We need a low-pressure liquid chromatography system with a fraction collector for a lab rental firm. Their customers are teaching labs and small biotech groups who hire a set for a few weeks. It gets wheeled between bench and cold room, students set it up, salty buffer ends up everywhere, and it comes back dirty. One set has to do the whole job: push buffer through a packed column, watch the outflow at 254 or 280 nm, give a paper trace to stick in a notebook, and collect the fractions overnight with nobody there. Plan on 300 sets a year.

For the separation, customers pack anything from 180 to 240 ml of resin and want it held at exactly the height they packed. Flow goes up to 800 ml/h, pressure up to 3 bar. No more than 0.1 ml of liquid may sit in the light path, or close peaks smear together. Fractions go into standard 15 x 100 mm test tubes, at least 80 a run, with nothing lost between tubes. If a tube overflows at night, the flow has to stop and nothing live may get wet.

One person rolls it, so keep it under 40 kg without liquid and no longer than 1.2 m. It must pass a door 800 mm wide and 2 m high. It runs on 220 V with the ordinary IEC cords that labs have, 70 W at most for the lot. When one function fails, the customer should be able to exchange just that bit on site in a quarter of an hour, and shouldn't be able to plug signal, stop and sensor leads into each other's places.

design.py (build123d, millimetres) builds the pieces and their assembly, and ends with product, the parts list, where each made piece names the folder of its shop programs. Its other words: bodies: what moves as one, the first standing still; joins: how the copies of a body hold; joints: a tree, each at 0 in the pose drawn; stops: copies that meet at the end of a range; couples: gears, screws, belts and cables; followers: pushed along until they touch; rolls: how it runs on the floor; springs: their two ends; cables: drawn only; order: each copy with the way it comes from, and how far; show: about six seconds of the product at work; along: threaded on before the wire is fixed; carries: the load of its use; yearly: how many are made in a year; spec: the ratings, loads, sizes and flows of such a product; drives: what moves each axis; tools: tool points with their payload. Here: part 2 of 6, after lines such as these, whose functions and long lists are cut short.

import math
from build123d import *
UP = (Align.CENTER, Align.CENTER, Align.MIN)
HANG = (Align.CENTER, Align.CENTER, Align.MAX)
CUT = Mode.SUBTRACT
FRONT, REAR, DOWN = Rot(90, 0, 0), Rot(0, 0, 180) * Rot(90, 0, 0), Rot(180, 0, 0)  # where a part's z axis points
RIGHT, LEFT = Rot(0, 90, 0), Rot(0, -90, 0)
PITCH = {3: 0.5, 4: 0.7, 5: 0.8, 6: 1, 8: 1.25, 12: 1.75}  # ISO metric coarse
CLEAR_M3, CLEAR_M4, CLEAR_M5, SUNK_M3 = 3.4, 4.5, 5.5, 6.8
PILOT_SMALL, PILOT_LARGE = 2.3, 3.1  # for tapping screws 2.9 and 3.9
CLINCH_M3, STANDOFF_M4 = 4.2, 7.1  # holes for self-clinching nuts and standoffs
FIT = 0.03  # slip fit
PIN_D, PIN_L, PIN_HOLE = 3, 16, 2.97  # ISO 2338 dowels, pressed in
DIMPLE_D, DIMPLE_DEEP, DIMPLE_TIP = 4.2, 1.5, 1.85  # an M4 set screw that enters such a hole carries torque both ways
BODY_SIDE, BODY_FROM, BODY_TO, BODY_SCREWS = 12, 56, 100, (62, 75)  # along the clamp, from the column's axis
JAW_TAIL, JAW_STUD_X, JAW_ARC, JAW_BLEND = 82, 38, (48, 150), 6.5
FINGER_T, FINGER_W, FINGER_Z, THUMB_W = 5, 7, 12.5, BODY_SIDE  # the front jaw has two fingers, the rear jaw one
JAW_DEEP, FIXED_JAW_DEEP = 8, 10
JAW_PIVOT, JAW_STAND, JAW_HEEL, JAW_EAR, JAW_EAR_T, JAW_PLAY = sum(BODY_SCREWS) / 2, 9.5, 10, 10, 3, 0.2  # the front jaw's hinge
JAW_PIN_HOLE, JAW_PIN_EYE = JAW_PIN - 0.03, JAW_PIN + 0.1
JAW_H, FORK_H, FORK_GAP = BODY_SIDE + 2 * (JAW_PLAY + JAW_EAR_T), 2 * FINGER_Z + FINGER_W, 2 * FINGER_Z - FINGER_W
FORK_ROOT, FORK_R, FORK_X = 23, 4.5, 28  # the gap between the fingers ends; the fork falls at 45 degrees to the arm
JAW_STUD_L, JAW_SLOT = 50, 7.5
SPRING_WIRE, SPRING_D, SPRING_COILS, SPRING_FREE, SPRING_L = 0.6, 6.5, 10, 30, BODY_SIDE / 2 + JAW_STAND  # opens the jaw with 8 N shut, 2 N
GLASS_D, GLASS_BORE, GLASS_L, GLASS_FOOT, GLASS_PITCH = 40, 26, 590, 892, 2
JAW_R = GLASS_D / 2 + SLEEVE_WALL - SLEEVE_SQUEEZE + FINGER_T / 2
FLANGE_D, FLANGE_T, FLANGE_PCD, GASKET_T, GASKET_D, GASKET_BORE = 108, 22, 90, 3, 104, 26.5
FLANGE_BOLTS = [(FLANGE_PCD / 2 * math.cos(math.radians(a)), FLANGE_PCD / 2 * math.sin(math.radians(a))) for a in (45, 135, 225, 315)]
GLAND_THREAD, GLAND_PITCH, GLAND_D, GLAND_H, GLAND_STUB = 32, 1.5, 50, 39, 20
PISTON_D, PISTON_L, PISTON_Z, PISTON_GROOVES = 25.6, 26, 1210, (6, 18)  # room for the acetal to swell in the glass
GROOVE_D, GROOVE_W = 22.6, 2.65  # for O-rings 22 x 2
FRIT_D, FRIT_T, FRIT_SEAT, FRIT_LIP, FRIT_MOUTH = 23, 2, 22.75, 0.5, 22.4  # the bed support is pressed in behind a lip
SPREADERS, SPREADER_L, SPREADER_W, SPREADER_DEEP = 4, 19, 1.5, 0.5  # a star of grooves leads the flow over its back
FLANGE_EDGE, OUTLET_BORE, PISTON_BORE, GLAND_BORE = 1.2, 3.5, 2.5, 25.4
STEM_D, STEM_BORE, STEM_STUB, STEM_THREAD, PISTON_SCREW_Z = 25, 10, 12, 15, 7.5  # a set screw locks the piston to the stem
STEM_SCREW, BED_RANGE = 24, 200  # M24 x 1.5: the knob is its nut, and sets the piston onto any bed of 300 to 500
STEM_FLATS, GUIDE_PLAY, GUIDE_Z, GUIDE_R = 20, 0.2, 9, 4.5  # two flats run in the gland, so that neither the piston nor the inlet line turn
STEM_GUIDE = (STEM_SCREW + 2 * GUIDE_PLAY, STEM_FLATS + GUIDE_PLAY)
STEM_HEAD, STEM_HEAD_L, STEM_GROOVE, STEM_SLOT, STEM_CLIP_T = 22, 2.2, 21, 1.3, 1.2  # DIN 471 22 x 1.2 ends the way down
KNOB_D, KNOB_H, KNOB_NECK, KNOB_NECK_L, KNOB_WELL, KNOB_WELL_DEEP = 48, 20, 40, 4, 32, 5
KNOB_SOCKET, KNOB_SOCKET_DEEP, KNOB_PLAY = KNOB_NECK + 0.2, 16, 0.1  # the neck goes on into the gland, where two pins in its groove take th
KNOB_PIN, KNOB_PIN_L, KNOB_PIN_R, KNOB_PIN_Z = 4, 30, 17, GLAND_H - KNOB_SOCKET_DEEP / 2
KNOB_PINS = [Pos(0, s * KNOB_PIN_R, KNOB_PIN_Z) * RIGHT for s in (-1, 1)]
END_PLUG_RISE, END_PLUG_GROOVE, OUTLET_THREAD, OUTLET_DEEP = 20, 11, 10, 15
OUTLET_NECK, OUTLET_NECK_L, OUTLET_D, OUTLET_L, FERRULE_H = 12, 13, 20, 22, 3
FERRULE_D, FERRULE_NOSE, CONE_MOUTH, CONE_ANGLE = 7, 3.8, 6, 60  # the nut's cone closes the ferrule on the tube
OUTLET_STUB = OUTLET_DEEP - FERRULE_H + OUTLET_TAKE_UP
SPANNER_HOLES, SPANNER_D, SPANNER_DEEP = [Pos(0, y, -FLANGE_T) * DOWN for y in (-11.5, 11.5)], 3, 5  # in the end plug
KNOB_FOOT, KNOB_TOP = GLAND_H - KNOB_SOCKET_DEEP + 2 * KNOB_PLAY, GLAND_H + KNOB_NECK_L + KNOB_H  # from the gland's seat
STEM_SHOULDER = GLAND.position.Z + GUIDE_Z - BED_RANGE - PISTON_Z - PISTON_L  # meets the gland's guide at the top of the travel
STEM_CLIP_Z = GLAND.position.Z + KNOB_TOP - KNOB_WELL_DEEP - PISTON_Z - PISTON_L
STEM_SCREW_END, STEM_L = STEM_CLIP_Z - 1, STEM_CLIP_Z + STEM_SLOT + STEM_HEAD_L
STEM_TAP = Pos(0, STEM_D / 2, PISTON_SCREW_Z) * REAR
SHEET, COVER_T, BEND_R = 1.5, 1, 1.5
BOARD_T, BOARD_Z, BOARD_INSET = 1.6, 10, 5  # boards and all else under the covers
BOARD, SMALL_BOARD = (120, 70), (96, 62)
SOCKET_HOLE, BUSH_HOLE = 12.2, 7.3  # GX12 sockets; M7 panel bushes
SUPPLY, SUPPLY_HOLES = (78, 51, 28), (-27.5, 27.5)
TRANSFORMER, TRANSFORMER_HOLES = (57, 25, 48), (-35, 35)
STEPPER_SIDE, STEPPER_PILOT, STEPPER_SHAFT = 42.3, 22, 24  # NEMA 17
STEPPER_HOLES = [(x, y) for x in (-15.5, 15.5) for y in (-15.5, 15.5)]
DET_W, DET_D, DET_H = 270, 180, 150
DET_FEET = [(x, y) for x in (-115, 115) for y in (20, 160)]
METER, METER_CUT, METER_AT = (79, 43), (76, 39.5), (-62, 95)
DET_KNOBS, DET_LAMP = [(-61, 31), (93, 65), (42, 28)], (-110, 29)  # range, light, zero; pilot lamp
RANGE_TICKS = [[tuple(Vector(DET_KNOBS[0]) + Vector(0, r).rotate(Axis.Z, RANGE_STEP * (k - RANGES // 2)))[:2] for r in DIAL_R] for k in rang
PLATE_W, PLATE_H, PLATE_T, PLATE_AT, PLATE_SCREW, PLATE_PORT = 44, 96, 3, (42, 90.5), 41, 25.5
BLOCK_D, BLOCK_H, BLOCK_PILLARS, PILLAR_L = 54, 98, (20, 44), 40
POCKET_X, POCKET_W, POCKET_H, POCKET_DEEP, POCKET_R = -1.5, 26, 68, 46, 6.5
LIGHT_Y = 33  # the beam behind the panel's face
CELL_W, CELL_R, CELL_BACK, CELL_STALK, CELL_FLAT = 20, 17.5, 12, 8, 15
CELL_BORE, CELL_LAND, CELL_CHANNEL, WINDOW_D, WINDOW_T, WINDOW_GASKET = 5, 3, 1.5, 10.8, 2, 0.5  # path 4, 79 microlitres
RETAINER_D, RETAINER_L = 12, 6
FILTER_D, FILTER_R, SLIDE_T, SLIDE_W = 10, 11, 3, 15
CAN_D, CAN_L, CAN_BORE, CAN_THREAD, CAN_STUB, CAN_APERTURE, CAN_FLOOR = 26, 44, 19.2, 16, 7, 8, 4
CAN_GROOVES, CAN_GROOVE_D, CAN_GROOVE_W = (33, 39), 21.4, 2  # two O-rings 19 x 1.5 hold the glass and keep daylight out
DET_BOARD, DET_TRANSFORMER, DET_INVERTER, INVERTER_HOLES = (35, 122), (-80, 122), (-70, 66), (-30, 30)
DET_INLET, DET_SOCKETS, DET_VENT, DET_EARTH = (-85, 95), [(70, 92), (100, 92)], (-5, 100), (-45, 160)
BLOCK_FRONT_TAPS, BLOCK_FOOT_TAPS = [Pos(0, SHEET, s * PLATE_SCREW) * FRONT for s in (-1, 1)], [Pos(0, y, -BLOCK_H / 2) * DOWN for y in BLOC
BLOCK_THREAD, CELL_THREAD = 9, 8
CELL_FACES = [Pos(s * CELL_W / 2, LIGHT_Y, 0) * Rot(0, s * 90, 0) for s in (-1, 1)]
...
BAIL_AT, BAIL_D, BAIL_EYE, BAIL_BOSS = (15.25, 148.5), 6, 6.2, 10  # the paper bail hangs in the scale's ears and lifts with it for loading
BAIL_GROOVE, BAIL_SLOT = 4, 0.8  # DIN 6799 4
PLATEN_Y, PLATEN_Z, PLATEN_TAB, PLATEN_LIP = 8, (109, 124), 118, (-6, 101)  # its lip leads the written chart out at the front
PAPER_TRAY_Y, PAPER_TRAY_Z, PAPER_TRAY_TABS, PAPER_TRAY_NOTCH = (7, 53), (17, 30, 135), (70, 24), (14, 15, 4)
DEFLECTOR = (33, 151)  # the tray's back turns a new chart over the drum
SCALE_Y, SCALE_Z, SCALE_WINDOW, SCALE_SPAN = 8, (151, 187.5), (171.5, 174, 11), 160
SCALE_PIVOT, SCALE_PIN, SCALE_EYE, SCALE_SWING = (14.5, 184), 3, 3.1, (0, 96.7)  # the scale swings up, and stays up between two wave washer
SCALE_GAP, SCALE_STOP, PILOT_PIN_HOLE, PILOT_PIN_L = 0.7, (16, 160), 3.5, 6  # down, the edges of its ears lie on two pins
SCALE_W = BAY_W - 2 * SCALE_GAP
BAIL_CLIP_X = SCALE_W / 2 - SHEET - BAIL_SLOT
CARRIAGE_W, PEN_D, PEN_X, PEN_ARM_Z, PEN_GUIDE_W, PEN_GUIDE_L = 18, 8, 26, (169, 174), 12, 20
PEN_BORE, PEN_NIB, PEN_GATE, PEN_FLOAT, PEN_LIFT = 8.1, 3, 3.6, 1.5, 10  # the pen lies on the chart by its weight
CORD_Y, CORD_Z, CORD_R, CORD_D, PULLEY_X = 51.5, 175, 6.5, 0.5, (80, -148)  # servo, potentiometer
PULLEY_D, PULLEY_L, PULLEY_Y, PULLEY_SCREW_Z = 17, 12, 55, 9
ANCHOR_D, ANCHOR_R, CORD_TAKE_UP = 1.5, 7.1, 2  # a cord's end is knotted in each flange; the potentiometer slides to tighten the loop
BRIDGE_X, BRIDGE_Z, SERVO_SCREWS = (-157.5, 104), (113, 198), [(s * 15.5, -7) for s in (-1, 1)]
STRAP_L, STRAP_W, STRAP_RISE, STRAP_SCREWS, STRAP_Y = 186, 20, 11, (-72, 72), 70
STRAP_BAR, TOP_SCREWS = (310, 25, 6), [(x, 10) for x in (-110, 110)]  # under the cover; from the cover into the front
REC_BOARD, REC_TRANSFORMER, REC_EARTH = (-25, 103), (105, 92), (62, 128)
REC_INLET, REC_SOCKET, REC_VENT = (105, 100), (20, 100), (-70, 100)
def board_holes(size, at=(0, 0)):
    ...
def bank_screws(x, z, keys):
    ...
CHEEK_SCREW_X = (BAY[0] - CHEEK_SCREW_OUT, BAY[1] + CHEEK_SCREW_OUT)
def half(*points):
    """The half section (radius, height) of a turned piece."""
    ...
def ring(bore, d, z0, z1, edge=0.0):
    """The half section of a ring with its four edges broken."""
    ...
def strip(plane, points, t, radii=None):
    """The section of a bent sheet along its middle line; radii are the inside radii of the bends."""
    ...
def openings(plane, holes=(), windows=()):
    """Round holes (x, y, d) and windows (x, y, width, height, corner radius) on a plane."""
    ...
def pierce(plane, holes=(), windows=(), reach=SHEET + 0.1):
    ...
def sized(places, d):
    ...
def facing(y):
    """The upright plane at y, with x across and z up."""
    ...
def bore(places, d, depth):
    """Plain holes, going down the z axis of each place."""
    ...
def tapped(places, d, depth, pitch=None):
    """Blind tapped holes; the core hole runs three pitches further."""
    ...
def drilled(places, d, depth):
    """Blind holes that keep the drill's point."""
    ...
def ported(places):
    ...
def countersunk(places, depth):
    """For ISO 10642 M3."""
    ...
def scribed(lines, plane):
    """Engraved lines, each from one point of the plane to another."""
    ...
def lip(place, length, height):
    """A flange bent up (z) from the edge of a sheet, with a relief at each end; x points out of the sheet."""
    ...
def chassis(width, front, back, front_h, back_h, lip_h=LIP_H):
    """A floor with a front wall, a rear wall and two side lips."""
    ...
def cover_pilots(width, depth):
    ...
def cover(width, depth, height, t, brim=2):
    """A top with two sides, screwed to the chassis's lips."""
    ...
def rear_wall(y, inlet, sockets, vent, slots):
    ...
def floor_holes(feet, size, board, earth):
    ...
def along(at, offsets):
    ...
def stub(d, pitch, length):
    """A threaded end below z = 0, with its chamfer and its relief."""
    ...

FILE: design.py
def jaw_profile(tail, stand, deep, ear=False):
    """An arm that lies stand from the clamp's middle, and a finger that curves round the column."""
    with BuildSketch() as profile:
        with Locations((0, stand)):
            Rectangle(tail, deep, align=Align.MIN)
        Circle(JAW_R - FINGER_T / 2, mode=CUT)
        root = math.degrees(math.asin((stand + deep / 2) / JAW_R))
        SlotArc(Edge.make_circle(JAW_R, start_angle=root, end_angle=JAW_ARC[1]), FINGER_T)
        if ear:
            r = JAW_EAR / 2
            heel = math.atan2(stand, JAW_HEEL) - math.acos(r / math.hypot(stand, JAW_HEEL))  # where the line from the heel touches the eye
            with Locations((JAW_PIVOT, 0)):
                Circle(r)
                Polygon((-r, 0), (r * math.cos(heel), r * math.sin(heel)), (JAW_HEEL, stand), (-r, stand), align=None)
        corner = lambda x, y: profile.vertices().sort_by_distance((x, y, 0))[0]
        fillet(corner(math.sqrt((JAW_R + FINGER_T / 2) ** 2 - (stand + deep) ** 2), stand + deep), JAW_BLEND)
        fillet([corner(math.sqrt((JAW_R - FINGER_T / 2) ** 2 - stand ** 2), stand), corner(tail, stand + deep)], FINGER_T / 2)
        if ear:
            fillet(corner(JAW_PIVOT - r, stand), JAW_BLEND)
    return profile.sketch


def make_fixed_jaw():
    with BuildPart() as jaw:  # one finger, behind the column
        extrude(jaw_profile(JAW_TAIL, BODY_SIDE / 2, FIXED_JAW_DEEP), amount=THUMB_W / 2, both=True)
        pierce(Plane.XZ, [(JAW_STUD_X, 0, 4), *[(x, 0, CLEAR_M3) for x in BODY_SCREWS]], reach=GLASS_D)  # M4 for the stud
    return jaw.part


def make_clamp_jaw():
    tail = JAW_PIVOT + JAW_HEEL
    with BuildPart() as jaw:  # a fork of two fingers, with two ears that straddle the body
        extrude(jaw_profile(tail, JAW_STAND, JAW_DEEP, ear=True), amount=FORK_H / 2, both=True)
        with BuildSketch(Plane.XZ):
            for s in (-1, 1):
                Polygon(*[(x, s * h / 2) for x, h in ((FORK_X, FORK_H), (FORK_X + (FORK_H - JAW_H) / 2, JAW_H), (tail, JAW_H), (tail, FORK_H))][::s], align=None)
            with Locations((JAW_STUD_X - JAW_SLOT / 2, 0)):
                SlotCenterToCenter(JAW_SLOT, CLEAR_M4)
            with Locations((FORK_ROOT - GLASS_D, 0)):
                RectangleRounded(2 * GLASS_D, FORK_GAP, FORK_R)
        extrude(amount=GLASS_D, both=True, mode=CUT)
        with Locations((JAW_PIVOT, JAW_STAND, 0)):
            Box(3 * JAW_HEEL, 2 * JAW_STAND, JAW_H - 2 * JAW_EAR_T, align=(Align.CENTER, Align.MAX, Align.CENTER), mode=CUT)
        pierce(Plane.XY, [(JAW_PIVOT, 0, JAW_PIN_EYE)], reach=JAW_H)
    return jaw.part


def make_jaw_spring():
    with BuildPart() as spring:
        revolve(ring(SPRING_D - 2 * SPRING_WIRE, SPRING_D, 0, SPRING_L))
    return spring.part


# ================================================================ column
def flange(thread):
    with BuildPart() as disc:
        revolve(ring(thread, FLANGE_D, 0, FLANGE_T, FLANGE_EDGE))
        pierce(Plane.XY, sized(FLANGE_BOLTS, CLEAR_M5), reach=FLANGE_T)
    return disc.part


def make_tube_flange():
    return flange(GLASS_D)  # M40 x 2, on the glass


def make_end_flange():
    return flange(GLAND_THREAD)  # M32 x 1.5


def make_flange_gasket():
    with BuildPart() as gasket:
        revolve(ring(GASKET_BORE, GASKET_D, 0, GASKET_T))
        pierce(Plane.XY, sized(FLANGE_BOLTS, CLEAR_M5), reach=GASKET_T)
    return gasket.part


def seal_groove(z):
    return [(PISTON_D / 2, z), (GROOVE_D / 2, z), (GROOVE_D / 2, z + GROOVE_W), (PISTON_D / 2, z + GROOVE_W)]


def frit_seat(place):
    floor = place * Pos(0, 0, -FRIT_LIP - FRIT_T)
    bore([place], FRIT_MOUTH, FRIT_LIP)
    bore([place * Pos(0, 0, -FRIT_LIP)], FRIT_SEAT, FRIT_T)
    with BuildSketch(Plane(floor)) as star, Locations([Rot(0, 0, 180 * k / SPREADERS) for k in range(SPREADERS)]):
        SlotCenterToCenter(SPREADER_L, SPREADER_W)
    extrude(star.sketch, amount=-SPREADER_DEEP, mode=CUT)


def cone_length(wide, narrow):
    return (wide - narrow) / 2 / math.tan(math.radians(CONE_ANGLE / 2))


def make_end_plug():
    r = GLAND_THREAD / 2
    with BuildPart() as plug:
        revolve(half((0, -FLANGE_T), (r - 1.2, -FLANGE_T), (r, 1.2 - FLANGE_T), (r, -1.2), (r - 1.2, 0), (PISTON_D / 2, 0), *seal_groove(END_PLUG_GROOVE),
                     (PISTON_D / 2, END_PLUG_RISE - 1), (PISTON_D / 2 - 0.6, END_PLUG_RISE), (0, END_PLUG_RISE)))
        frit_seat(Pos(0, 0, END_PLUG_RISE))
        bore([Pos(0, 0, -FLANGE_T) * DOWN], OUTLET_THREAD, OUTLET_DEEP - 2)  # M10 x 1 port
        bore([Pos(0, 0, -FLANGE_T) * DOWN], OUTLET_THREAD - 1, OUTLET_DEEP)
        Hole(PISTON_BORE / 2)  # the tube's end seats on the port's floor
        drilled(SPANNER_HOLES, SPANNER_D, SPANNER_DEEP)
    return plug.part


def make_outlet_nut():
    top = OUTLET_NECK_L + OUTLET_L
    with BuildPart() as nut:
        revolve(half(*stub(OUTLET_THREAD, 1, OUTLET_STUB), (OUTLET_NECK / 2, 0), (OUTLET_NECK / 2, OUTLET_NECK_L), (OUTLET_D / 2 - 2, OUTLET_NECK_L),
                     (OUTLET_D / 2, OUTLET_NECK_L + 2), (OUTLET_D / 2, top - 3), (OUTLET_D / 2 - 3, top), (0, top)))
        Hole(OUTLET_BORE / 2)
        with Locations((0, 0, -OUTLET_STUB)):
            Cone(CONE_MOUTH / 2, OUTLET_BORE / 2, cone_length(CONE_MOUTH, OUTLET_BORE), align=UP, mode=CUT)
    return nut.part


def make_piston():
    with BuildPart() as piston:
        neck = [(r, PISTON_L - z) for r, z in stub(12, PITCH[12], STEM_STUB)][::-1]
        revolve(half((0, 0), (PISTON_D / 2 - 0.6, 0), (PISTON_D / 2, 1), *seal_groove(PISTON_GROOVES[0]), *seal_groove(PISTON_GROOVES[1]),
                     (PISTON_D / 2, PISTON_L - 0.5), (PISTON_D / 2 - 0.5, PISTON_L), *neck))
        frit_seat(Pos(0, 0, 0) * DOWN)
        ported([Pos(0, 0, PISTON_L + STEM_STUB)])
        Hole(PISTON_BORE / 2)
    return piston.part


def make_plunger_stem():
    r, head, groove = STEM_D / 2, STEM_HEAD / 2, STEM_GROOVE / 2
    with BuildPart() as stem:
        screw = [(radius, STEM_SHOULDER - z) for radius, z in stub(STEM_SCREW, GLAND_PITCH, STEM_SCREW_END - STEM_SHOULDER)[:1:-1]]
        revolve(half((STEM_BORE / 2, 0), (r - 0.5, 0), (r, 0.5), (r, STEM_SHOULDER), *screw, (head, STEM_SCREW_END), (head, STEM_CLIP_Z), (groove, STEM_CLIP_Z),
                     (groove, STEM_CLIP_Z + STEM_SLOT), (head, STEM_CLIP_Z + STEM_SLOT), (head, STEM_L - 0.5), (head - 0.5, STEM_L),
                     (STEM_BORE / 2 + 0.5, STEM_L), (STEM_BORE / 2, STEM_L - cone_length(STEM_BORE + 1, STEM_BORE))))
        with Locations([(0, s * (STEM_FLATS + STEM_D) / 2, STEM_SHOULDER) for s in (-1, 1)]):
            Box(STEM_D, STEM_D, STEM_L, align=UP, mode=CUT)
        tapped([Pos(0, 0, 0) * DOWN], 12, STEM_THREAD)
        bore([STEM_TAP], 4, r)
    return stem.part


def make_plunger_knob():
    r, neck, floor, under = KNOB_D / 2, KNOB_NECK / 2, KNOB_PIN_R - KNOB_PIN / 2 - KNOB_PLAY, KNOB_TOP - KNOB_H
    low, high = (KNOB_PIN_Z + s * (KNOB_PIN / 2 + KNOB_PLAY) for s in (-1, 1))
    with BuildPart() as knob:
        revolve(half((0, KNOB_FOOT), (neck - 0.5, KNOB_FOOT), (neck, KNOB_FOOT + 0.5), (neck, low), (floor, low), (floor, high), (neck, high), (neck, under),
                     (r - 2, under), (r, under + 2), (r, KNOB_TOP - 2), (r - 2, KNOB_TOP), (0, KNOB_TOP)))
        Hole(STEM_SCREW / 2)
        bore([Pos(0, 0, KNOB_TOP)], KNOB_WELL, KNOB_WELL_DEEP)  # room for the circlip and its pliers
    return knob.part


def make_gland():
    with BuildPart() as gland:
        revolve(half(*stub(GLAND_THREAD, GLAND_PITCH, GLAND_STUB), (GLAND_D / 2 - 2, 0), (GLAND_D / 2, 2), (GLAND_D / 2, GLAND_H - 2), (GLAND_D / 2 - 2, GLAND_H), (0, GLAND_H)))
        bore([Pos(0, 0, GLAND_H)], KNOB_SOCKET, KNOB_SOCKET_DEEP)
        chamfer(gland.edges().group_by(Axis.Z)[-1].sort_by(SortBy.RADIUS)[0], 0.5)
        bore([Pos(0, 0, -GLAND_STUB) * DOWN], GLAND_BORE, GLAND_STUB + GUIDE_Z)
        extrude(openings(Plane.XY.offset(GUIDE_Z - 0.5), windows=[(0, 0, *STEM_GUIDE, GUIDE_R)]), amount=GLAND_H, mode=CUT)
        bore([place * Pos(0, 0, GLAND_D / 2) for place in KNOB_PINS], KNOB_PIN, GLAND_D)
    return gland.part


# ================================================================ UV detector
def make_detector_chassis():
    width, high = DET_W - 2 * COVER_T, DET_H - COVER_T - 0.5
    px, pz = PLATE_AT
    with BuildPart() as case:
        chassis(width, 0, DET_D, high, high)
        cover_pilots(width, DET_D)
        pierce(facing(0), sized([*DET_KNOBS, DET_LAMP], BUSH_HOLE) + [(px, pz + s * PLATE_SCREW, CLEAR_M4) for s in (-1, 1)],
               [(*METER_AT, *METER_CUT, 0.5), (px + POCKET_X, pz, POCKET_W, POCKET_H, POCKET_R)])
        scribed(RANGE_TICKS, facing(0))
        rear_wall(DET_D, DET_INLET, DET_SOCKETS, DET_VENT, 9)
        pierce(Plane.XY, floor_holes(DET_FEET, BOARD, DET_BOARD, DET_EARTH) + sized(along(DET_TRANSFORMER, TRANSFORMER_HOLES), 4)
               + sized(along(DET_INVERTER, INVERTER_HOLES), 3) + [(px, y, CLEAR_M4) for y in BLOCK_PILLARS])
    return case.part


def make_detector_cover():
    with BuildPart() as lid:
        cover(DET_W, DET_D, DET_H, COVER_T)
    return lid.part


def make_optical_block():
    with BuildPart() as block:
        with BuildSketch(facing(SHEET)):
            Rectangle(PLATE_W, BLOCK_H)
        extrude(amount=-BLOCK_D)
        extrude(openings(facing(SHEET), windows=[(POCKET_X, 0, POCKET_W, POCKET_H, POCKET_R)]), amount=-POCKET_DEEP, mode=CUT)
        pierce(Plane.YZ, [(LIGHT_Y, 0, CAN_THREAD)], reach=PLATE_W)  # M16 x 1 for the two cans
        tapped(BLOCK_FRONT_TAPS + BLOCK_FOOT_TAPS, 4, BLOCK_THREAD)
    return block.part


def make_cell_plate():
    with BuildPart() as plate:
        extrude(openings(Plane.XY, windows=[(0, 0, PLATE_W, PLATE_H, 2)]), amount=PLATE_T)
        pierce(Plane.XY, [(0, s * v, d) for s in (-1, 1) for v, d in ((PLATE_SCREW, CLEAR_M4), (PLATE_PORT, 6))], reach=PLATE_T)  # M6 for the unions
        countersunk([Pos(0, 0, PLATE_T)], PLATE_T)
    return plate.part


def make_flow_cell():
    with BuildPart() as cell:
        with BuildSketch(Plane.YZ) as outline:
            with Locations((LIGHT_Y, 0)):
                Circle(CELL_R)
                Rectangle(2 * CELL_R, 2 * CELL_FLAT, mode=Mode.INTERSECT)
            with Locations((LIGHT_Y + CELL_BACK + 5, 0)):
                Rectangle(10, 3 * CELL_R, mode=CUT)
            Rectangle(LIGHT_Y, CELL_STALK, align=(Align.MIN, Align.CENTER))
            fillet(outline.vertices().group_by(Axis.X)[1], 3.1)
        extrude(amount=CELL_W / 2, both=True)
        bore(CELL_FACES, RETAINER_D, RETAINER_L + 0.5)  # M12 x 1
        bore(CELL_FACES, RETAINER_D - 1, (CELL_W - CELL_LAND) / 2)
        bore(CELL_FACES[:1], CELL_BORE, CELL_W)
        ported(CELL_PORTS)
        bore(CELL_PORTS, CELL_CHANNEL, CELL_FLAT)
        tapped(CELL_TAPS, 3, CELL_THREAD)
    return cell.part


def make_filter_slide():
    with BuildPart() as slide:  # turned end for end to change between 254 and 280 nm
        with BuildSketch():
            SlotCenterToCenter(2 * FILTER_R, SLIDE_W, rotation=90)
        extrude(amount=SLIDE_T)
        pierce(Plane.XY, [(0, s * FILTER_R, FILTER_D + 0.2) for s in (-1, 1)], reach=SLIDE_T)
        countersunk([Pos(0, 0, SLIDE_T)], SLIDE_T)
    return slide.part


def make_optic_can():
    with BuildPart() as can:
        revolve(half(*stub(CAN_THREAD, 1, CAN_STUB), (CAN_D / 2 - 0.5, 0), (CAN_D / 2, 0.5), (CAN_D / 2, CAN_L - 0.5), (CAN_D / 2 - 0.5, CAN_L), (0, CAN_L)))
        bore([Pos(0, 0, CAN_L)], CAN_BORE, CAN_L - CAN_FLOOR)
        chamfer(can.edges().group_by(Axis.Z)[-1].sort_by(SortBy.RADIUS)[0], 0.5)
        Hole(CAN_APERTURE / 2)
        bore([Pos(0, 0, z + CAN_GROOVE_W) for z in CAN_GROOVES], CAN_GROOVE_D, CAN_GROOVE_W)
    return can.part


def board(size):
    with BuildPart() as plate:
        Box(*size, BOARD_T, align=UP)
        pierce(Plane.XY, sized(board_holes(size), 3.2), reach=BOARD_T)
    return plate.part


def make_detector_board():
    return board(BOARD)


def make_collector_board():
    return board(BOARD)


def make_pump_board():
    return board(SMALL_BOARD)


def make_recorder_board():
    return board(BOARD)


# ================================================================ fraction collector
def make_collector_tray():
    with BuildPart() as tray:
        chassis(TRAY_W, TRAY_FRONT, TRAY_BACK, TRAY_H, TRAY_REAR_H, TRAY_H)
        rear_wall(TRAY_BACK, COL_INLET, COL_SOCKETS, COL_VENT, 8)
        pierce(Plane.XY, floor_holes(COL_FEET, BOARD, COL_BOARD, COL_EARTH) + sized(COL_PILLARS, CLEAR_M4) + sized(DECK_STANDOFFS, STANDOFF_M4)
               + sized(along(COL_SUPPLY, SUPPLY_HOLES), CLEAR_M3))
    return tray.part


def housing_form(inset):
    """The housing as a solid block, inset from its outer skin."""
    with BuildPart() as form:
        with BuildSketch(Plane.XY.offset(HOUSING_RIM)), Locations((0, (HOUSING_FRONT + HOUSING_BACK) / 2)):
            Rectangle(HOUSING_W - 2 * inset, HOUSING_BACK - HOUSING_FRONT - 2 * inset)
        extrude(amount=HOUSING_TOP - HOUSING_RIM - inset, taper=DRAFT)
        split(bisect_by=Plane(SLOPE).offset(-inset), keep=Keep.BOTTOM)
        fillet([edge for edge in form.edges() if edge.center().Z > HOUSING_RIM + 1], HOUSING_EDGE - inset)
    return form.part


def gutter(grow):
    """The room of the ring gutter and its outlet, grown by a wall."""
    side, deep = GUTTER_W / 2 + grow, GUTTER_DEEP + grow
    with BuildSketch() as section:
        with Locations((0, HOUSING_TOP + 1)):
            Trapezoid(2 * (side + (deep + 1) * math.tan(math.radians(2 * DRAFT))), deep + 1, 90 - 2 * DRAFT, rotation=180, align=(Align.CENTER, Align.MIN))
        fillet(section.vertices().group_by(Axis.Y)[0], 1.5 + grow)
    with BuildPart() as room:
        revolve(Plane.XZ * Pos(GUTTER_R, 0) * section.sketch)
        extrude(Plane.YZ.offset(-HOUSING_W / 2) * Pos(GUTTER_Y, 0) * section.sketch, amount=HOUSING_W / 2 - math.sqrt(GUTTER_R ** 2 - GUTTER_Y ** 2))
    return room.part


def housing_skin():
    """The housing's outside, with the two collars and the dam that keep spills out, and the gutter that leads them away."""
    with BuildPart() as skin:
        add(housing_form(0))
        for at, hole in (((0, 0), COLLAR_BORE), (ARM_AXIS, POST_HOLE)):
            with Locations((*at, HOUSING_TOP)):
                Cone(hole / 2 + 2.7, hole / 2 + 2.7 - COLLAR_H * math.tan(math.radians(DRAFT)), COLLAR_H, align=UP)
        fillet(skin.edges().filter_by(GeomType.CIRCLE).filter_by(lambda edge: edge.is_closed).group_by(Axis.Z)[0], 1)
        extrude(openings(Plane.XY.offset(HOUSING_TOP), windows=[(0, DAM_Y, DAM_L, DAM_T, 0)]), amount=DAM_H, taper=DRAFT)
        fillet(skin.edges(Select.LAST).group_by(Axis.Z)[0], 0.8)
        add(gutter(0), mode=CUT)
    return skin.part


def rear_opening():
    """The notch in the housing's back through which the tray's rear wall shows"""
    with BuildSketch(facing(HOUSING_BACK)) as notch:
        Polygon(*[(s * (REAR_OPENING[0] / 2 + out), z) for s, out, z in ((-1, REAR_FLARE, HOUSING_RIM), (1, REAR_FLARE, HOUSING_RIM), (1, 0, REAR_OPENING[1]), (-1, 0, REAR_OPENING[1]))], align=None)
    return notch.sketch


def make_collector_housing():
    slope, ceiling, boss_z = math.tan(math.radians(DRAFT)), HOUSING_TOP - HOUSING_WALL, SHEET + COL_PILLAR_L
    with BuildPart() as housing:
        add(housing_skin())
        add(housing_form(HOUSING_WALL) - gutter(HOUSING_WALL), mode=CUT)
        with Locations([(x, y, boss_z) for x, y in COL_PILLARS]):  # bosses for M4 inserts
            Cone(4.6, 4.6 + (ceiling - boss_z) * slope, ceiling - boss_z, align=UP)
            Cylinder(2.5, ceiling - boss_z - 0.5, align=UP, mode=CUT)
        fillet(housing.edges().filter_by(lambda edge: edge.is_closed and edge.length < GUTTER_R).filter_by_position(Axis.Z, ceiling - 0.01, ceiling + 0.01), 1)
        for at, hole in (((0, 0), COLLAR_BORE), (ARM_AXIS, POST_HOLE)):
            with Locations((*at, HOUSING_TOP + COLLAR_H)):
                Cone(hole / 2 + 10 * slope, hole / 2, 10, align=HANG, mode=CUT)
        for (x, y), (w, h) in ((LCD_AT, LCD_VIEW), (KEYPAD_TAIL, TAIL_WINDOW)):  # windows in the slope, drawn straight down
            top = SLOPE * Pos(x, y + h / 2, 0)
            depth = h * math.cos(math.radians(SLOPE_ANGLE))
            window = openings(Plane.XY.offset(top.position.Z + 1), windows=[(x, top.position.Y - depth / 2, w, depth, 0)])
            extrude(window, amount=-(h + 6), taper=-DRAFT, mode=CUT)
        extrude(rear_opening(), amount=3 * HOUSING_WALL, both=True, mode=CUT)
    return housing.part


def in_drives(places):
    return [tuple((drive * Pos(x, y, 0)).position)[:2] for drive in DRIVES for x, y in places]


DECK_TAPS = in_drives([*CARRIER_SCREWS, *[tuple((HOME * Pos(0, y, 0)).position)[:2] for y in HOME_EARS]])


def make_drive_deck():
    with BuildPart() as deck:
        with BuildSketch() as outline:
            Polygon(*DECK_OUTLINE, align=None)
            fillet(outline.vertices(), 6)
        extrude(amount=DECK_T)
        pierce(Plane.XY, sized(DECK_STANDOFFS, CLEAR_M4) + sized(in_drives([(0, 0)]), CARRIER_PILOT + 0.2) + sized(DECK_TAPS, 3), reach=DECK_T)
        with BuildSketch():  # slots let the motors move to tighten the belts
            with Locations([drive * Pos(BELT_C, 0, 0) for drive in DRIVES]):
                SlotCenterToCenter(3, STEPPER_PILOT + 0.4)
                with Locations(STEPPER_HOLES):
                    SlotCenterToCenter(3, CLEAR_M3)
        extrude(amount=DECK_T, mode=CUT)
    return deck.part


def make_bearing_carrier():
    seat, low = BEARING_SEAT / 2, -CARRIER_SPIGOT
    with BuildPart() as carrier:  # seats for two 608 bearings
        revolve(half((seat + 0.4, low), (CARRIER_PILOT / 2 - 0.4, low), (CARRIER_PILOT / 2, low + 0.4), (CARRIER_PILOT / 2, 0), (CARRIER_FLANGE / 2, 0),
                     (CARRIER_FLANGE / 2, CARRIER_FLANGE_T), (CARRIER_D / 2, CARRIER_FLANGE_T), (CARRIER_D / 2, CARRIER_H - 0.5), (CARRIER_D / 2 - 0.5, CARRIER_H),
                     (seat + 0.4, CARRIER_H), (seat, CARRIER_H - 0.4), (seat, CARRIER_H - BEARING_W), (CARRIER_BORE / 2, CARRIER_H - BEARING_W),
                     (CARRIER_BORE / 2, low + BEARING_W), (seat, low + BEARING_W), (seat, low + 0.4)))
        pierce(Plane.XY, sized(CARRIER_SCREWS, CLEAR_M3), reach=CARRIER_FLANGE_T)
    return carrier.part


def flats(spans, depth):
    """Flats on the +x side of a shaft along z, depth from its axis."""
    for a, b in spans:
        with Locations((depth + 2, 0, (a + b) / 2)):
            Box(4, 12, b - a, mode=CUT)


def make_spindle():
    r, end, g = BEARING_BORE / 2, (BEARING_BORE - FIT) / 2, CLIP_GROOVE / 2
    a, b = CLIP_Z
    with BuildPart() as spindle:
        revolve(half((0, SPINDLE_FOOT), (end - 0.5, SPINDLE_FOOT), (end, SPINDLE_FOOT + 0.5), (end, a), (g, a), (g, a + CLIP_SLOT), (r, a + CLIP_SLOT), (r, b), (g, b),
                     (g, b + CLIP_SLOT), (end, b + CLIP_SLOT), (end, SPINDLE_TOP - 0.5), (end - 0.5, SPINDLE_TOP), (0, SPINDLE_TOP)))
        flats(SPINDLE_FLATS, SPINDLE_FLAT)
    return spindle.part


def socket_taps(d):
    """Where the M4 set screw and the M3 home flag enter a hub of this diameter."""
    return {4: Pos(d / 2, 0, HUB_SCREW_Z) * RIGHT, 3: Pos(0, -d / 2, FLAG_Z) * FRONT}


def spindle_socket(d):
    """The lower end of a part that sits on a spindle: the bore, the set screw and the home flag."""
    bore([Pos(0, 0, 0) * DOWN], BEARING_BORE, HUB_DEEP)
    bore([Pos(0, 0, 0) * DOWN], BEARING_BORE - 0.2, HUB_DEEP + 1)
    Cone(BEARING_BORE / 2 + 0.4, BEARING_BORE / 2, 0.4, align=UP, mode=CUT)
    for size, place in socket_taps(d).items():
        bore([place], size, d / 2)

def make_dish_hub():
    top, pilot = DISH_SEAT - DISH_WALL - HUB_Z, (HUB_PILOT - 0.1) / 2
    shoulder = DISH_SEAT - HUB_Z + CENTRE_L
    with BuildPart() as hub:
        revolve(half((0, 0), (HUB_D / 2 - 0.5, 0), (HUB_D / 2, 0.5), (HUB_D / 2, top - HUB_FLANGE_T), (HUB_FLANGE / 2, top - HUB_FLANGE_T), (HUB_FLANGE / 2, top),
                     (pilot, top), (pilot, shoulder), (CENTRE_TIP / 2, shoulder + CENTRE_TAPER), (0, shoulder + CENTRE_TAPER)))
        spindle_socket(HUB_D)
        bore([Pos(x, y, top) for x, y in DISH_SCREWS], 3, HUB_FLANGE_T)
    return hub.part


def dish_skin():
    """The dish's outside, filled to its rim."""
    cup, seat, ledge = DISH_CUP / 2 - DISH_WALL, DISH_SEAT - DISH_WALL, DISH_LEDGE - DISH_WALL
    with BuildPart() as skin:
        revolve(half((0, seat), (cup, seat), (cup + 1, DISH_Z), (DISH_FLOOR_R, DISH_Z), (DISH_FLOOR_R + 2, ledge), (DISH_D / 2 - 0.4, ledge), (DISH_D / 2, DISH_TOP), (0, DISH_TOP)))
        fillet(skin.edges().filter_by(GeomType.CIRCLE).group_by(Axis.Z)[0], DISH_WALL + 1.5)
        fillet([e for e in skin.edges().filter_by(GeomType.CIRCLE).filter_by_position(Axis.Z, seat - 0.01, ledge + 0.01) if e.radius < DISH_D / 2 - 1], 1)
        with Locations([(x, y, DISH_Z) for x, y in DRAINS]):  # drip lips
            Cone(DRAIN_LIP_D / 2 - 0.2, DRAIN_LIP_D / 2, DRAIN_LIP_H, align=HANG)
        fillet(skin.edges(Select.LAST).group_by(Axis.Z)[-1], 0.8)
    return skin.part


def make_dish():
    w, cup = DISH_WALL, DISH_CUP / 2
    with BuildPart() as dish:
        add(dish_skin())
        revolve(half((0, DISH_TOP), (DISH_D / 2 - w, DISH_TOP), (DISH_D / 2 - w - 0.3, DISH_LEDGE), (DISH_FLOOR_R + 2.3 - w, DISH_LEDGE), (DISH_FLOOR_R + 0.3 - w, DISH_Z + w),
                     (cup + 0.9, DISH_Z + w), (cup - 0.1, DISH_SEAT), (0, DISH_SEAT)), mode=CUT)
        fillet(dish.edges().filter_by(GeomType.CIRCLE).filter_by_position(Axis.Z, DISH_Z + w - 0.01, DISH_Z + w + 0.01), 1.5)
        fillet(dish.edges().filter_by(GeomType.CIRCLE).filter_by_position(Axis.Z, DISH_LEDGE - 0.01, DISH_LEDGE + 0.01).sort_by(SortBy.RADIUS)[-1], 1)
        pierce(Plane.XY.offset(DISH_SEAT), [(0, 0, HUB_PILOT), *sized(DISH_SCREWS, CLEAR_M3)], reach=w)
        with Locations([(x, y, DISH_Z + w) for x, y in DRAINS]):
            Cone(DRAIN_D / 2, DRAIN_D / 2 + 0.2, w + DRAIN_LIP_H, align=HANG, mode=CUT)
        with Locations((*PEG_AT, DISH_LEDGE)):
            Cone(PEG_D / 2, PEG_D / 2 - 0.2, PEG_H, align=UP)
        fillet(dish.edges(Select.LAST).sort_by(Axis.Z)[0], (PEG_NOTCH - PEG_D) / 2)
    return dish.part


def make_guard():
    with BuildPart() as guard:
        revolve(ring(GUARD_D - 2 * GUARD_WALL, GUARD_D, 0, GUARD_H))
    return guard.part


def rack_plate(holes, notches=()):
    rims = [Wire.make_circle(d / 2, Plane((x, y, 0))) for x, y, d in holes + sized(RACK_POSTS[:3], CLEAR_M3)]
    with BuildPart() as disc:
        extrude(Face(Wire.make_circle(DISC_D / 2), rims), amount=DISC_T, dir=(0, 0, 1))
        if notches:
            pierce(Plane.XY, notches, reach=DISC_T)
    return disc.part


def make_rack_disc():
    return rack_plate([*sized(TUBES, TUBE_HOLE), (0, 0, CLEAR_M3)])


def make_rack_floor():
    return rack_plate([*sized(TUBES, TUBE_SEAT), (0, 0, CENTRE_D + 0.2)], [(*PEG_AT, PEG_NOTCH)])


def make_rack_post():
    length = DISC_Z[2] - DISC_Z[1] - DISC_T
    with BuildPart() as post:
        Cylinder(RACK_POST_D / 2, length, align=UP)
        tapped([Pos(0, 0, length), Pos(0, 0, 0) * DOWN], 3, RACK_POST_THREAD)
    return post.part


def make_rack_spacer():
    with BuildPart() as spacer:
        revolve(ring(CLEAR_M3, RACK_POST_D, 0, DISC_Z[1] - DISC_Z[0] - DISC_T))
    return spacer.part


def make_rack_socket():
    flange_t, top = DISH_LEDGE - DISH_SEAT, DISC_Z[1] - DISH_SEAT
    with BuildPart() as socket:  # its flange carries the middle of the floor
        revolve(half((CENTRE_BORE / 2 + 1, 0), (CENTRE_FLANGE / 2, 0), (CENTRE_FLANGE / 2, flange_t), (CENTRE_D / 2, flange_t), (CENTRE_D / 2, top - 0.5), (CENTRE_D / 2 - 0.5, top),
                     (CLEAR_M3 / 2, top), (CLEAR_M3 / 2, CENTRE_DEEP), (CENTRE_BORE / 2, CENTRE_DEEP), (CENTRE_BORE / 2, 1)))
    return socket.part


def make_rack_handle():
    r = HANDLE_D / 2
    with BuildPart() as handle:
        revolve(half((0, 0), (HANDLE_STEM / 2, 0), (HANDLE_STEM / 2, HANDLE_H - 14), (r, HANDLE_H - 8), (r, HANDLE_H - 2), (r - 2, HANDLE_H), (0, HANDLE_H)))
        tapped([Pos(0, 0, 0) * DOWN], 3, RACK_POST_THREAD)
    return handle.part


def make_drip_post():
    length = DRIP_POST_TOP - HUB_Z
    with BuildPart() as post:
        Cylinder(DRIP_POST_D / 2, length, align=UP)
        chamfer(post.edges().filter_by(GeomType.CIRCLE), 0.5)
        spindle_socket(DRIP_POST_D)
        tapped([Pos(0, 0, length)], 6, VALVE_THREAD)
        drilled([ARM_DIMPLE], DIMPLE_D, DIMPLE_DEEP)
    return post.part


def make_arm_collar():
    with BuildPart() as collar:
        revolve(ring(ARM_BORE, ARM_HUB, 0, ARM_RING_H, 0.5))
        pierce(Plane.XY, [(ARM_KEY_R, 0, PIN_HOLE)], reach=ARM_RING_H)
        bore([Pos(-ARM_HUB / 2, 0, ARM_RING_H / 2) * LEFT], 4, ARM_HUB / 2)
    return collar.part


def make_drip_arm():
    lean = math.asin((ARM_HUB - ARM_TIP) / 2 / ARM_L)
    edge = [(x + d / 2 * math.sin(lean), d / 2 * math.cos(lean)) for x, d in ((0, ARM_HUB), (ARM_L, ARM_TIP))]
    with BuildPart() as arm:
        with BuildSketch():
            with BuildLine():
                Line(*edge)
                ThreePointArc(edge[1], (ARM_L + ARM_TIP / 2, 0), (edge[1][0], -edge[1][1]))
                Line(*[(x, -y) for x, y in edge[::-1]])
                ThreePointArc((edge[0][0], -edge[0][1]), (-ARM_HUB / 2, 0), edge[0])
            make_face()
        extrude(amount=ARM_T)
        pierce(Plane.XY, [(0, 0, ARM_BORE), (ARM_KEY_R, 0, ARM_KEY_HOLE), (ARM_L, 0, 6)], reach=ARM_T)  # M6 for the nozzle
        bore([ARM_INSERT * Pos(0, 0, 1)], 5, ARM_HUB / 2)  # brass insert M4 for the thumb screw
    return arm.part


def make_nozzle():
    tip = NOZZLE_L + NOZZLE_TIP_L
    with BuildPart() as nozzle:
        revolve(half(*stub(6, PITCH[6], ARM_T), (NOZZLE_D / 2, 0), (NOZZLE_D / 2, NOZZLE_L), (NOZZLE_TIP / 2, NOZZLE_L), (NOZZLE_TIP / 2, tip - 1), (NOZZLE_TIP / 2 - 0.6, tip), (0, tip)))
        Hole(NOZZLE_BORE / 2)
    return nozzle.part


# ================================================================ pump
def make_pump_chassis():
    width, high = PUMP_W - 2 * SHEET, PUMP_H - SHEET - 0.5
    with BuildPart() as case:
        chassis(width, 0, PUMP_D, high, high)
        cover_pilots(width, PUMP_D)
        pierce(facing(0), windows=[(0, READOUT_Z, *READOUT, 0.5), (*PUMP_TAIL, *PUMP_TAIL_WINDOW, 1)])
        rear_wall(PUMP_D, PUMP_INLET, [PUMP_SOCKET], PUMP_VENT, 5)
        pierce(Plane.XY, floor_holes(PUMP_FEET, SMALL_BOARD, PUMP_BOARD, PUMP_EARTH) + sized(along(PUMP_SUPPLY, SUPPLY_HOLES), CLEAR_M3))
    return case.part


def make_pump_cover():
    with BuildPart() as lid:
        cover(PUMP_W, PUMP_D, PUMP_H, SHEET)
        pierce(Plane.XY.offset(PUMP_H), [(0, ROTOR_Y, STEPPER_PILOT + 0.3), *[(x, ROTOR_Y + y, CLEAR_M3) for x, y in STEPPER_HOLES + HEAD_SCREWS]])
    return lid.part


def make_pump_head():
    top = Plane.XY.offset(HEAD_H)
    with BuildPart() as head:
        extrude(openings(Plane.XY, windows=[(0, (HEAD_FRONT + HEAD_BACK) / 2, HEAD_W, HEAD_BACK - HEAD_FRONT, 3)]), amount=HEAD_H)
        extrude(openings(top, windows=[(0, (CHAMBER_FRONT + CHAMBER_BACK) / 2, CHAMBER_W, CHAMBER_BACK - CHAMBER_FRONT, CHAMBER_R)]), amount=HEAD_FLOOR - HEAD_H, mode=CUT)
        extrude(openings(top, windows=[(0, CHANNEL_Y, HEAD_W, CHANNEL_W, 0)]), amount=HEAD_FLOOR - HEAD_H, mode=CUT)  # the tubes' way
        fillet([head.edges().filter_by(Axis.Z).sort_by_distance((s * CHAMBER_W / 2, CHANNEL_FRONT, HEAD_H / 2))[0] for s in (-1, 1)], TUBE_GUIDE_R)
        extrude(openings(top, windows=[(0, CHANNEL_Y, HEAD_W, CHANNEL_W, 0)]), amount=DRAIN_FLOOR - HEAD_H, mode=CUT)  # and the drain if one bursts
        Cylinder(WEIR_D / 2, WEIR_TOP, align=UP)
        Hole(WEIR_BORE / 2)
        bore([Pos(0, 0, 0) * DOWN], HEAD_BORE, PILOT_DEEP)  # NEMA 17 pilot, and room for the heads of its screws
        bore([Pos(x, y, 0) * DOWN for x, y in STEPPER_HOLES], SCREW_POCKET, SCREW_POCKET_DEEP)
        tapped([Pos(x, y, HEAD_H) for x, y in LID_SCREWS] + [Pos(x, y, 0) * DOWN for x, y in HEAD_SCREWS] + CLIP_TAPS, 3, HEAD_THREAD)
        bore([SQUEEZE_TAP], 6, CHAMBER_FRONT - HEAD_FRONT)  # M6 sets the squeeze
    return head.part


def make_pump_shoe():
    with BuildPart() as shoe:
        with BuildSketch() as outline, Locations((0, (SHOE_FRONT + SHOE_BACK) / 2)):
            Rectangle(CHAMBER_W - 0.3, SHOE_BACK - SHOE_FRONT)
            fillet(outline.vertices().group_by(Axis.Y)[0], CHAMBER_R)
            fillet(outline.vertices().group_by(Axis.Y)[-1], 3)
        extrude(amount=SHOE_H)
        Cylinder(SHOE_R, SHOE_H, align=UP, mode=CUT)
        fillet([e for e in shoe.edges().filter_by(Axis.Z) if abs(math.hypot(e.center().X, e.center().Y) - SHOE_R) < 0.01 and abs(e.center().X) > 1], 2)
        bore([SHOE_SEAT], SHOE_BORE, SHOE_BORE_DEEP)  # for the spring and its cap
    return shoe.part


def make_squeeze_spring():
    with BuildPart() as spring:
        revolve(ring(SQUEEZE_D - 2 * SQUEEZE_WIRE, SQUEEZE_D, 0, SQUEEZE_FITTED))
    return spring.part


def make_spring_cap():
    r, spigot_r, end = CAP_D / 2, CAP_SPIGOT / 2, -CAP_L - CAP_SPIGOT_L
    with BuildPart() as cap:  # the screw's tip turns on it
        revolve(half((0, end), (spigot_r - 0.5, end), (spigot_r, end + 0.5), (spigot_r, -CAP_L), (r - 0.3, -CAP_L), (r, 0.3 - CAP_L), (r, 0), (0, 0)))
    return cap.part


def make_pump_lid():
    with BuildPart() as lid:
        extrude(openings(Plane.XY, windows=[(0, (LID_FRONT + LID_BACK) / 2, LID_W, LID_BACK - LID_FRONT, 3)]), amount=LID_T)
        pierce(Plane.XY, sized(LID_SCREWS, CLEAR_M3), reach=LID_T)
    return lid.part


def make_tube_clip():
    with BuildPart() as clip:  # a tube is pressed in through its slit; its stop bears on the outside, so that the rollers can't drag it
        extrude(openings(Plane.XY, windows=[(sum(CLIP_Y) / 2, CLIP_SCREW[1], CLIP_Y[1] - CLIP_Y[0], CLIP_H, 2)]), amount=CLIP_T)
        pierce(Plane.XY, [(*CLIP_SCREW, CLEAR_M3), *[(PUMP_TUBE_Y, z, PUMP_TUBE_D - 0.2) for z in PUMP_TUBE_Z]], [(PUMP_TUBE_Y + 5, z, 10, CLIP_SLIT, 0) for z in PUMP_TUBE_Z], reach=CLIP_T)
    return clip.part


def make_pump_rotor():
    with BuildPart() as rotor:
        revolve(ring(MOTOR_SHAFT_D, ROTOR_D, 0, ROTOR_H, 0.4))
        revolve(ring(ROTOR_HUB, ROTOR_D + 2, ROTOR_DISC, ROTOR_DISC + ROTOR_GAP), mode=CUT)
        bore([Pos(0, 0, 0) * DOWN], ROTOR_RECESS, ROTOR_DISC)  # over the weir
        pierce(Plane.XY, sized(ROLLER_AT, ROLLER_PIN_HOLE), reach=ROTOR_H)
        bore([Pos(ROTOR_HUB / 2, 0, ROTOR_H / 2) * RIGHT], 4, ROTOR_HUB / 2)  # M4 set screw on the motor shaft's flat
    return rotor.part


def make_pump_roller():
    with BuildPart() as roller:
        revolve(ring(ROLLER_BORE, ROLLER_D, 0, ROLLER_L, 0.3))
    return roller.part


# ================================================================ chart recorder
def make_recorder_chassis():
    width = REC_W - 2 * COVER_T
    with BuildPart() as case:
        chassis(width, SHEET, REC_D, 0, REC_H - COVER_T - 0.5)
        cover_pilots(width, REC_D)
        rear_wall(REC_D, REC_INLET, [REC_SOCKET], REC_VENT, 10)
        pierce(Plane.XY, floor_holes(REC_FEET, BOARD, REC_BOARD, REC_EARTH) + sized(along(REC_TRANSFORMER, TRANSFORMER_HOLES), 4)
               + sized(FRONT_SCREWS + [(x, y) for x in CHEEK_SCREW_X for y in CHEEK_FOOT_SCREWS], CLEAR_M3))
    return case.part


def make_recorder_cover():
    with BuildPart() as lid:
        cover(REC_W, REC_D, REC_H, COVER_T, FRAME_T)
        pierce(Plane.XY.offset(REC_H), [(x, STRAP_Y, CLEAR_M4) for x in STRAP_SCREWS] + sized(TOP_SCREWS, CLEAR_M3))
    return lid.part


def make_strap_bar():
    with BuildPart() as bar:  # leads the handle's pull to the cover's sides
        Box(*STRAP_BAR, align=HANG)
        bore([Pos(x, 0, 0) for x in STRAP_SCREWS], 4, STRAP_BAR[2])
    return bar.part


def control_holes():
    return sized([*REC_KNOBS, *REC_TOGGLES, REC_POWER, REC_TERMINAL], BUSH_HOLE), [(x, z, 9, keys * KEY_PITCH, 1) for x, z, keys in KEY_BANKS]


def make_recorder_front():
    m, top = SHEET / 2, REC_H - COVER_T - SHEET / 2
    holes, windows = control_holes()
    with BuildPart() as front:
        extrude(strip(Plane.YZ, [(FRONT_FLANGE, SHEET + m), (m, SHEET + m), (m, top), (FRONT_FLANGE, top)], SHEET), amount=REC_W / 2 - COVER_T - 0.5, both=True)
        pierce(facing(0), [*holes, FRONT_HOLE] + sized(FRAME_SCREWS, CLEAR_M3) + sized([p for bank in KEY_BANKS for p in bank_screws(*bank)], CLINCH_M3),
               windows + [FRONT_SLOT, (BAY_X, sum(BAY_Z) / 2, BAY_W + 2, BAY_Z[1] - BAY_Z[0], 2)])
        pierce(Plane.XY.offset(SHEET), sized(FRONT_SCREWS, PILOT_SMALL))
        pierce(Plane.XY.offset(top), sized(TOP_SCREWS, PILOT_SMALL))
        pierce(facing(0), windows=[(s * REC_W / 2, REC_H, 7, 10, 0) for s in (-1, 1)], reach=FRONT_FLANGE)  # room for the cover's bends
    return front.part


def make_door_frame():
    x, z, w, h = sum(FRAME_X) / 2, sum(FRAME_Z) / 2, FRAME_X[1] - FRAME_X[0], FRAME_Z[1] - FRAME_Z[0]
    with BuildPart() as frame:
        extrude(openings(Plane.XY, windows=[(x, z, w, h, 2)]), amount=FRAME_T)
        pierce(Plane.XY, sized(FRAME_SCREWS, 3), [(x, z, w - 2 * FRAME_W, h - 2 * FRAME_W, 2)], reach=FRAME_T)
        pierce(Plane.XY, windows=[((a + b) / 2, FRAME_Z[1], b - a, 2 * FRAME_NOTCH_DEEP, 1) for a, b in FRAME_NOTCHES], reach=FRAME_T)
    return frame.part


def make_control_plate():
    with BuildPart() as plate:
        extrude(openings(Plane.XY, windows=[(sum(CONTROLS_X) / 2, sum(CONTROLS_Z) / 2, CONTROLS_X[1] - CONTROLS_X[0], CONTROLS_Z[1] - CONTROLS_Z[0], 1.5)]), amount=CONTROLS_T)
        pierce(Plane.XY, *control_holes())
        scribed(CONTROL_SEAMS, Plane.XY.offset(CONTROLS_T))
    return plate.part


def cheek(side):
    """A side wall of the paper bay; side is -1 for the left one. Its inner face lies on x = 0."""
    slot, long = SHEET + TAB_PLAY, TAB_W + TAB_PLAY
    slots = [(PLATEN_Y, PLATEN_TAB, slot, long, 0), (PAPER_TRAY_Y[1], PAPER_TRAY_TABS[0], slot, long, 0), (PAPER_TRAY_TABS[1], PAPER_TRAY_Z[1], long, slot, 0)]
    holes = sized(GUIDES, CLEAR_M3) + [(*DRUM_AT, BUSH_D)] + sized((SCALE_PIVOT, SCALE_STOP), PILOT_PIN_HOLE) + [(CORD_Y, CORD_Z + s * CORD_R, 5) for s in (-1, 1)] + sized(CHART_EARS if side > 0 else [], CLINCH_M3)
    notch = (FRONT_FLANGE + 1, 2 * SHEET + 1)
    with BuildPart() as wall:
        with BuildSketch(Plane.YZ):
            Polygon((CHEEK_FRONT, notch[1]), notch, (notch[0], SHEET), (CHEEK_BACK, SHEET), (CHEEK_BACK, CHEEK_TOP), (CHEEK_FRONT, CHEEK_TOP), align=None)
        extrude(amount=side * SHEET, dir=(1, 0, 0))
        lip(Plane((0, sum(CHEEK_FOOT_SCREWS) / 2, SHEET), (0, 0, -1), (side, 0, 0)).location, 34, CHEEK_LIP)
        lip(Plane((0, CHEEK_BACK, sum(BRIDGE_SCREWS) / 2), (0, 1, 0), (side, 0, 0)).location, 34, CHEEK_LIP)
        pierce(Plane.YZ, holes, slots)
        pierce(Plane.XY.offset(SHEET), [(side * CHEEK_SCREW_OUT, y, PILOT_SMALL) for y in CHEEK_FOOT_SCREWS])
        pierce(facing(CHEEK_BACK), [(side * CHEEK_SCREW_OUT, z, PILOT_SMALL) for z in BRIDGE_SCREWS])
    return wall.part


def make_left_cheek():
    return cheek(-1)


def make_right_cheek():
    return cheek(1)


def tab(y, z, upright):
    """A tab at each end of a sheet that spans the paper bay."""
    with Locations((0, y, z)):
        Box(BAY_W + 2 * TAB_L, *((SHEET, TAB_W) if upright else (TAB_W, SHEET)))


def make_platen():
    with BuildPart() as platen:
        extrude(strip(Plane.YZ, [(PLATEN_Y, PLATEN_Z[1]), (PLATEN_Y, PLATEN_Z[0]), PLATEN_LIP], SHEET), amount=(BAY_W - TAB_PLAY) / 2, both=True)
        tab(PLATEN_Y, PLATEN_TAB, True)
    return platen.part


def make_paper_tray():
    (front, back), (low, floor, top) = PAPER_TRAY_Y, PAPER_TRAY_Z
    with BuildPart() as tray:  # holds the folded chart, which rises behind the drum and leaves over the platen
        extrude(strip(Plane.YZ, [(front, low), (front, floor), (back, floor), (back, top), DEFLECTOR], SHEET), amount=(BAY_W - TAB_PLAY) / 2, both=True)
        with Locations([(s * BAY_W / 2, back, floor) for s in (-1, 1)]):
            Box(*[2 * size for size in PAPER_TRAY_NOTCH], mode=CUT)
        tab(back, PAPER_TRAY_TABS[0], True)
        tab(PAPER_TRAY_TABS[1], floor, False)
    return tray.part


SCALE_TICKS = [((SCALE_SPAN * (k / 50 - 0.5), SCALE_Z[0] + 2), (SCALE_SPAN * (k / 50 - 0.5), SCALE_Z[0] + (5 if k % 5 else 11))) for k in range(51)]


def make_scale_bar():
    (low, top), (pivot_y, pivot_z), (bail_y, bail_z) = SCALE_Z, SCALE_PIVOT, BAIL_AT
    x, root, edge = (SCALE_W - SHEET) / 2, SCALE_Y + SHEET / 2 + BEND_R, SCALE_STOP[0] - SCALE_PIN / 2
    with BuildPart() as scale_bar:
        extrude(strip(Plane.XY.offset(low), [(-x, edge), (-x, SCALE_Y), (x, SCALE_Y), (x, edge)], SHEET), amount=top - low, dir=(0, 0, 1))
        with BuildSketch(Plane.YZ.offset(-x), Plane.YZ.offset(x)):  # the ears
            Polygon((root, bail_z), BAIL_AT, (bail_y + 0.4 * BAIL_BOSS, bail_z + 0.3 * BAIL_BOSS), (edge, SCALE_STOP[1] - 3), (edge, pivot_z - 12), (pivot_y + 4, pivot_z - 5), (pivot_y + 4, top), (root, top), align=None)
            with Locations(BAIL_AT):
                Circle(BAIL_BOSS / 2)
        extrude(amount=SHEET / 2, both=True)
        pierce(Plane.YZ, [(*SCALE_PIVOT, SCALE_EYE), (*BAIL_AT, BAIL_EYE)], reach=BAY_W)
        pierce(facing(SCALE_Y), windows=[(0, *SCALE_WINDOW, 1)])
        scribed(SCALE_TICKS, facing(SCALE_Y - SHEET / 2))
    return scale_bar.part


def make_bail_rod():
    with BuildPart() as rod:
        Cylinder(BAIL_D / 2, SCALE_W)
        chamfer(rod.edges().filter_by(GeomType.CIRCLE), 0.3)
        for z in (-BAIL_CLIP_X - BAIL_SLOT, BAIL_CLIP_X):
            revolve(ring(BAIL_GROOVE, BAIL_D + 1, z, z + BAIL_SLOT), mode=CUT)
    return rod.part


def make_pen_bridge():
    with BuildPart() as bridge:
        extrude(openings(Plane.XY, windows=[(sum(BRIDGE_X) / 2, sum(BRIDGE_Z) / 2, BRIDGE_X[1] - BRIDGE_X[0], BRIDGE_Z[1] - BRIDGE_Z[0], 3)]), amount=SHEET)
        pierce(Plane.XY, [(PULLEY_X[0], CORD_Z, 12.3), *[(PULLEY_X[0] + x, CORD_Z + z, CLEAR_M3) for x, z in SERVO_SCREWS],
                          *[(x, z, CLEAR_M3) for x in CHEEK_SCREW_X for z in BRIDGE_SCREWS]])
        with BuildSketch(), Locations((PULLEY_X[1], CORD_Z)):
            SlotCenterToCenter(CORD_TAKE_UP, BUSH_HOLE)
        extrude(amount=SHEET, mode=CUT)
    return bridge.part


def make_guide_rod():
    with BuildPart() as rod:
        Cylinder(GUIDE_D / 2, BAY_W)
        chamfer(rod.edges().filter_by(GeomType.CIRCLE), 0.3)
        tapped([Pos(0, 0, BAY_W / 2), Pos(0, 0, -BAY_W / 2) * DOWN], 3, GUIDE_THREAD)
    return rod.part


def make_pen_carriage():
    (y, low), (_, high) = GUIDES
    w, top = PEN_GUIDE_W / 2, Plane.XY.offset(PEN_ARM_Z[1])
    front = DRUM_AT[0] - w
    with BuildPart() as carriage:
        extrude(openings(Plane.YZ, windows=[(y, (low + high) / 2, 13, high - low + 13, 3), ((y + CORD_Y + 3) / 2, CORD_Z - CORD_R, CORD_Y + 3 - y, 6, 1)]), amount=CARRIAGE_W / 2, both=True)
        extrude(openings(top, windows=[(0, (front + y) / 2, PEN_GUIDE_W, y - front, 0)]), amount=-PEN_GUIDE_L)
        with BuildSketch(top):  # the pointer
            Polygon((-w, front), (-1.5, SCALE_Y + 2), (-0.7, SCALE_Y - 3), (0.7, SCALE_Y - 3), (1.5, SCALE_Y + 2), (w, front), align=None)
        extrude(amount=PEN_ARM_Z[0] - PEN_ARM_Z[1])
        pierce(Plane.YZ, [*sized(GUIDES, GUIDE_BORE), (CORD_Y, CORD_Z - CORD_R, 2)], reach=CARRIAGE_W)
        pierce(top, [(0, DRUM_AT[0], PEN_BORE)], [(w, DRUM_AT[0], 2 * w, PEN_GATE, 0)], reach=PEN_GUIDE_L)
    return carriage.part


def make_cord_pulley():
    with BuildPart() as pulley:
        revolve(ring(PULLEY_BORE, PULLEY_D, 0, PULLEY_L, 0.3))
        revolve(ring(2 * CORD_R - CORD_D, PULLEY_D + 2, PULLEY_Y - CORD_Y - PULLEY_GROOVE / 2, PULLEY_Y - CORD_Y + PULLEY_GROOVE / 2), mode=CUT)
        bore([Pos(PULLEY_D / 2, 0, PULLEY_SCREW_Z) * RIGHT], 3, PULLEY_D / 2)
        bore([Pos(0, ANCHOR_R, PULLEY_L)], ANCHOR_D, PULLEY_L)
    return pulley.part


def make_chart_drum():
    with BuildPart() as drum:
        revolve(ring(DRUM_D - 2 * DRUM_WALL, DRUM_D, -DRUM_L / 2, DRUM_L / 2))
    return drum.part


def make_sprocket():
    r = DRUM_D / 2 - DRUM_WALL - 0.05
    with BuildPart() as sprocket:
        revolve(half((0, -SPROCKET_SPIGOT), (r - 0.6, -SPROCKET_SPIGOT), (r, 0.6 - SPROCKET_SPIGOT), (r, 0), (DRUM_D / 2, 0), (DRUM_D / 2, SPROCKET_W), (0, SPROCKET_W)))
        with Locations([Rot(0, 0, 360 * (k + 0.5) / SPROCKET_PINS) * Pos(DRUM_D / 2 - 0.3, 0, SPROCKET_PIN_Z) * RIGHT for k in range(SPROCKET_PINS)]):
            Cone(1.1, 0.6, 1.8, align=UP)  # pins for the chart's edge holes
        Hole(DRUM_SHAFT_D / 2)
        bore([SPROCKET_SEAT], 4, 7)  # heat-set insert M3
        bore([SPROCKET_SEAT], CLEAR_M3, DRUM_D / 2)
    return sprocket.part


DRUM_SHAFT_FLATS = [(x - 3, x + 3) for x in (BAY_X - DRUM_L / 2 - SPROCKET_SCREW_Z, BAY_X + DRUM_L / 2 + SPROCKET_SCREW_Z)] + [(GEAR_X + GEAR_SCREW_Z - 3, DRUM_SHAFT_X[1])]
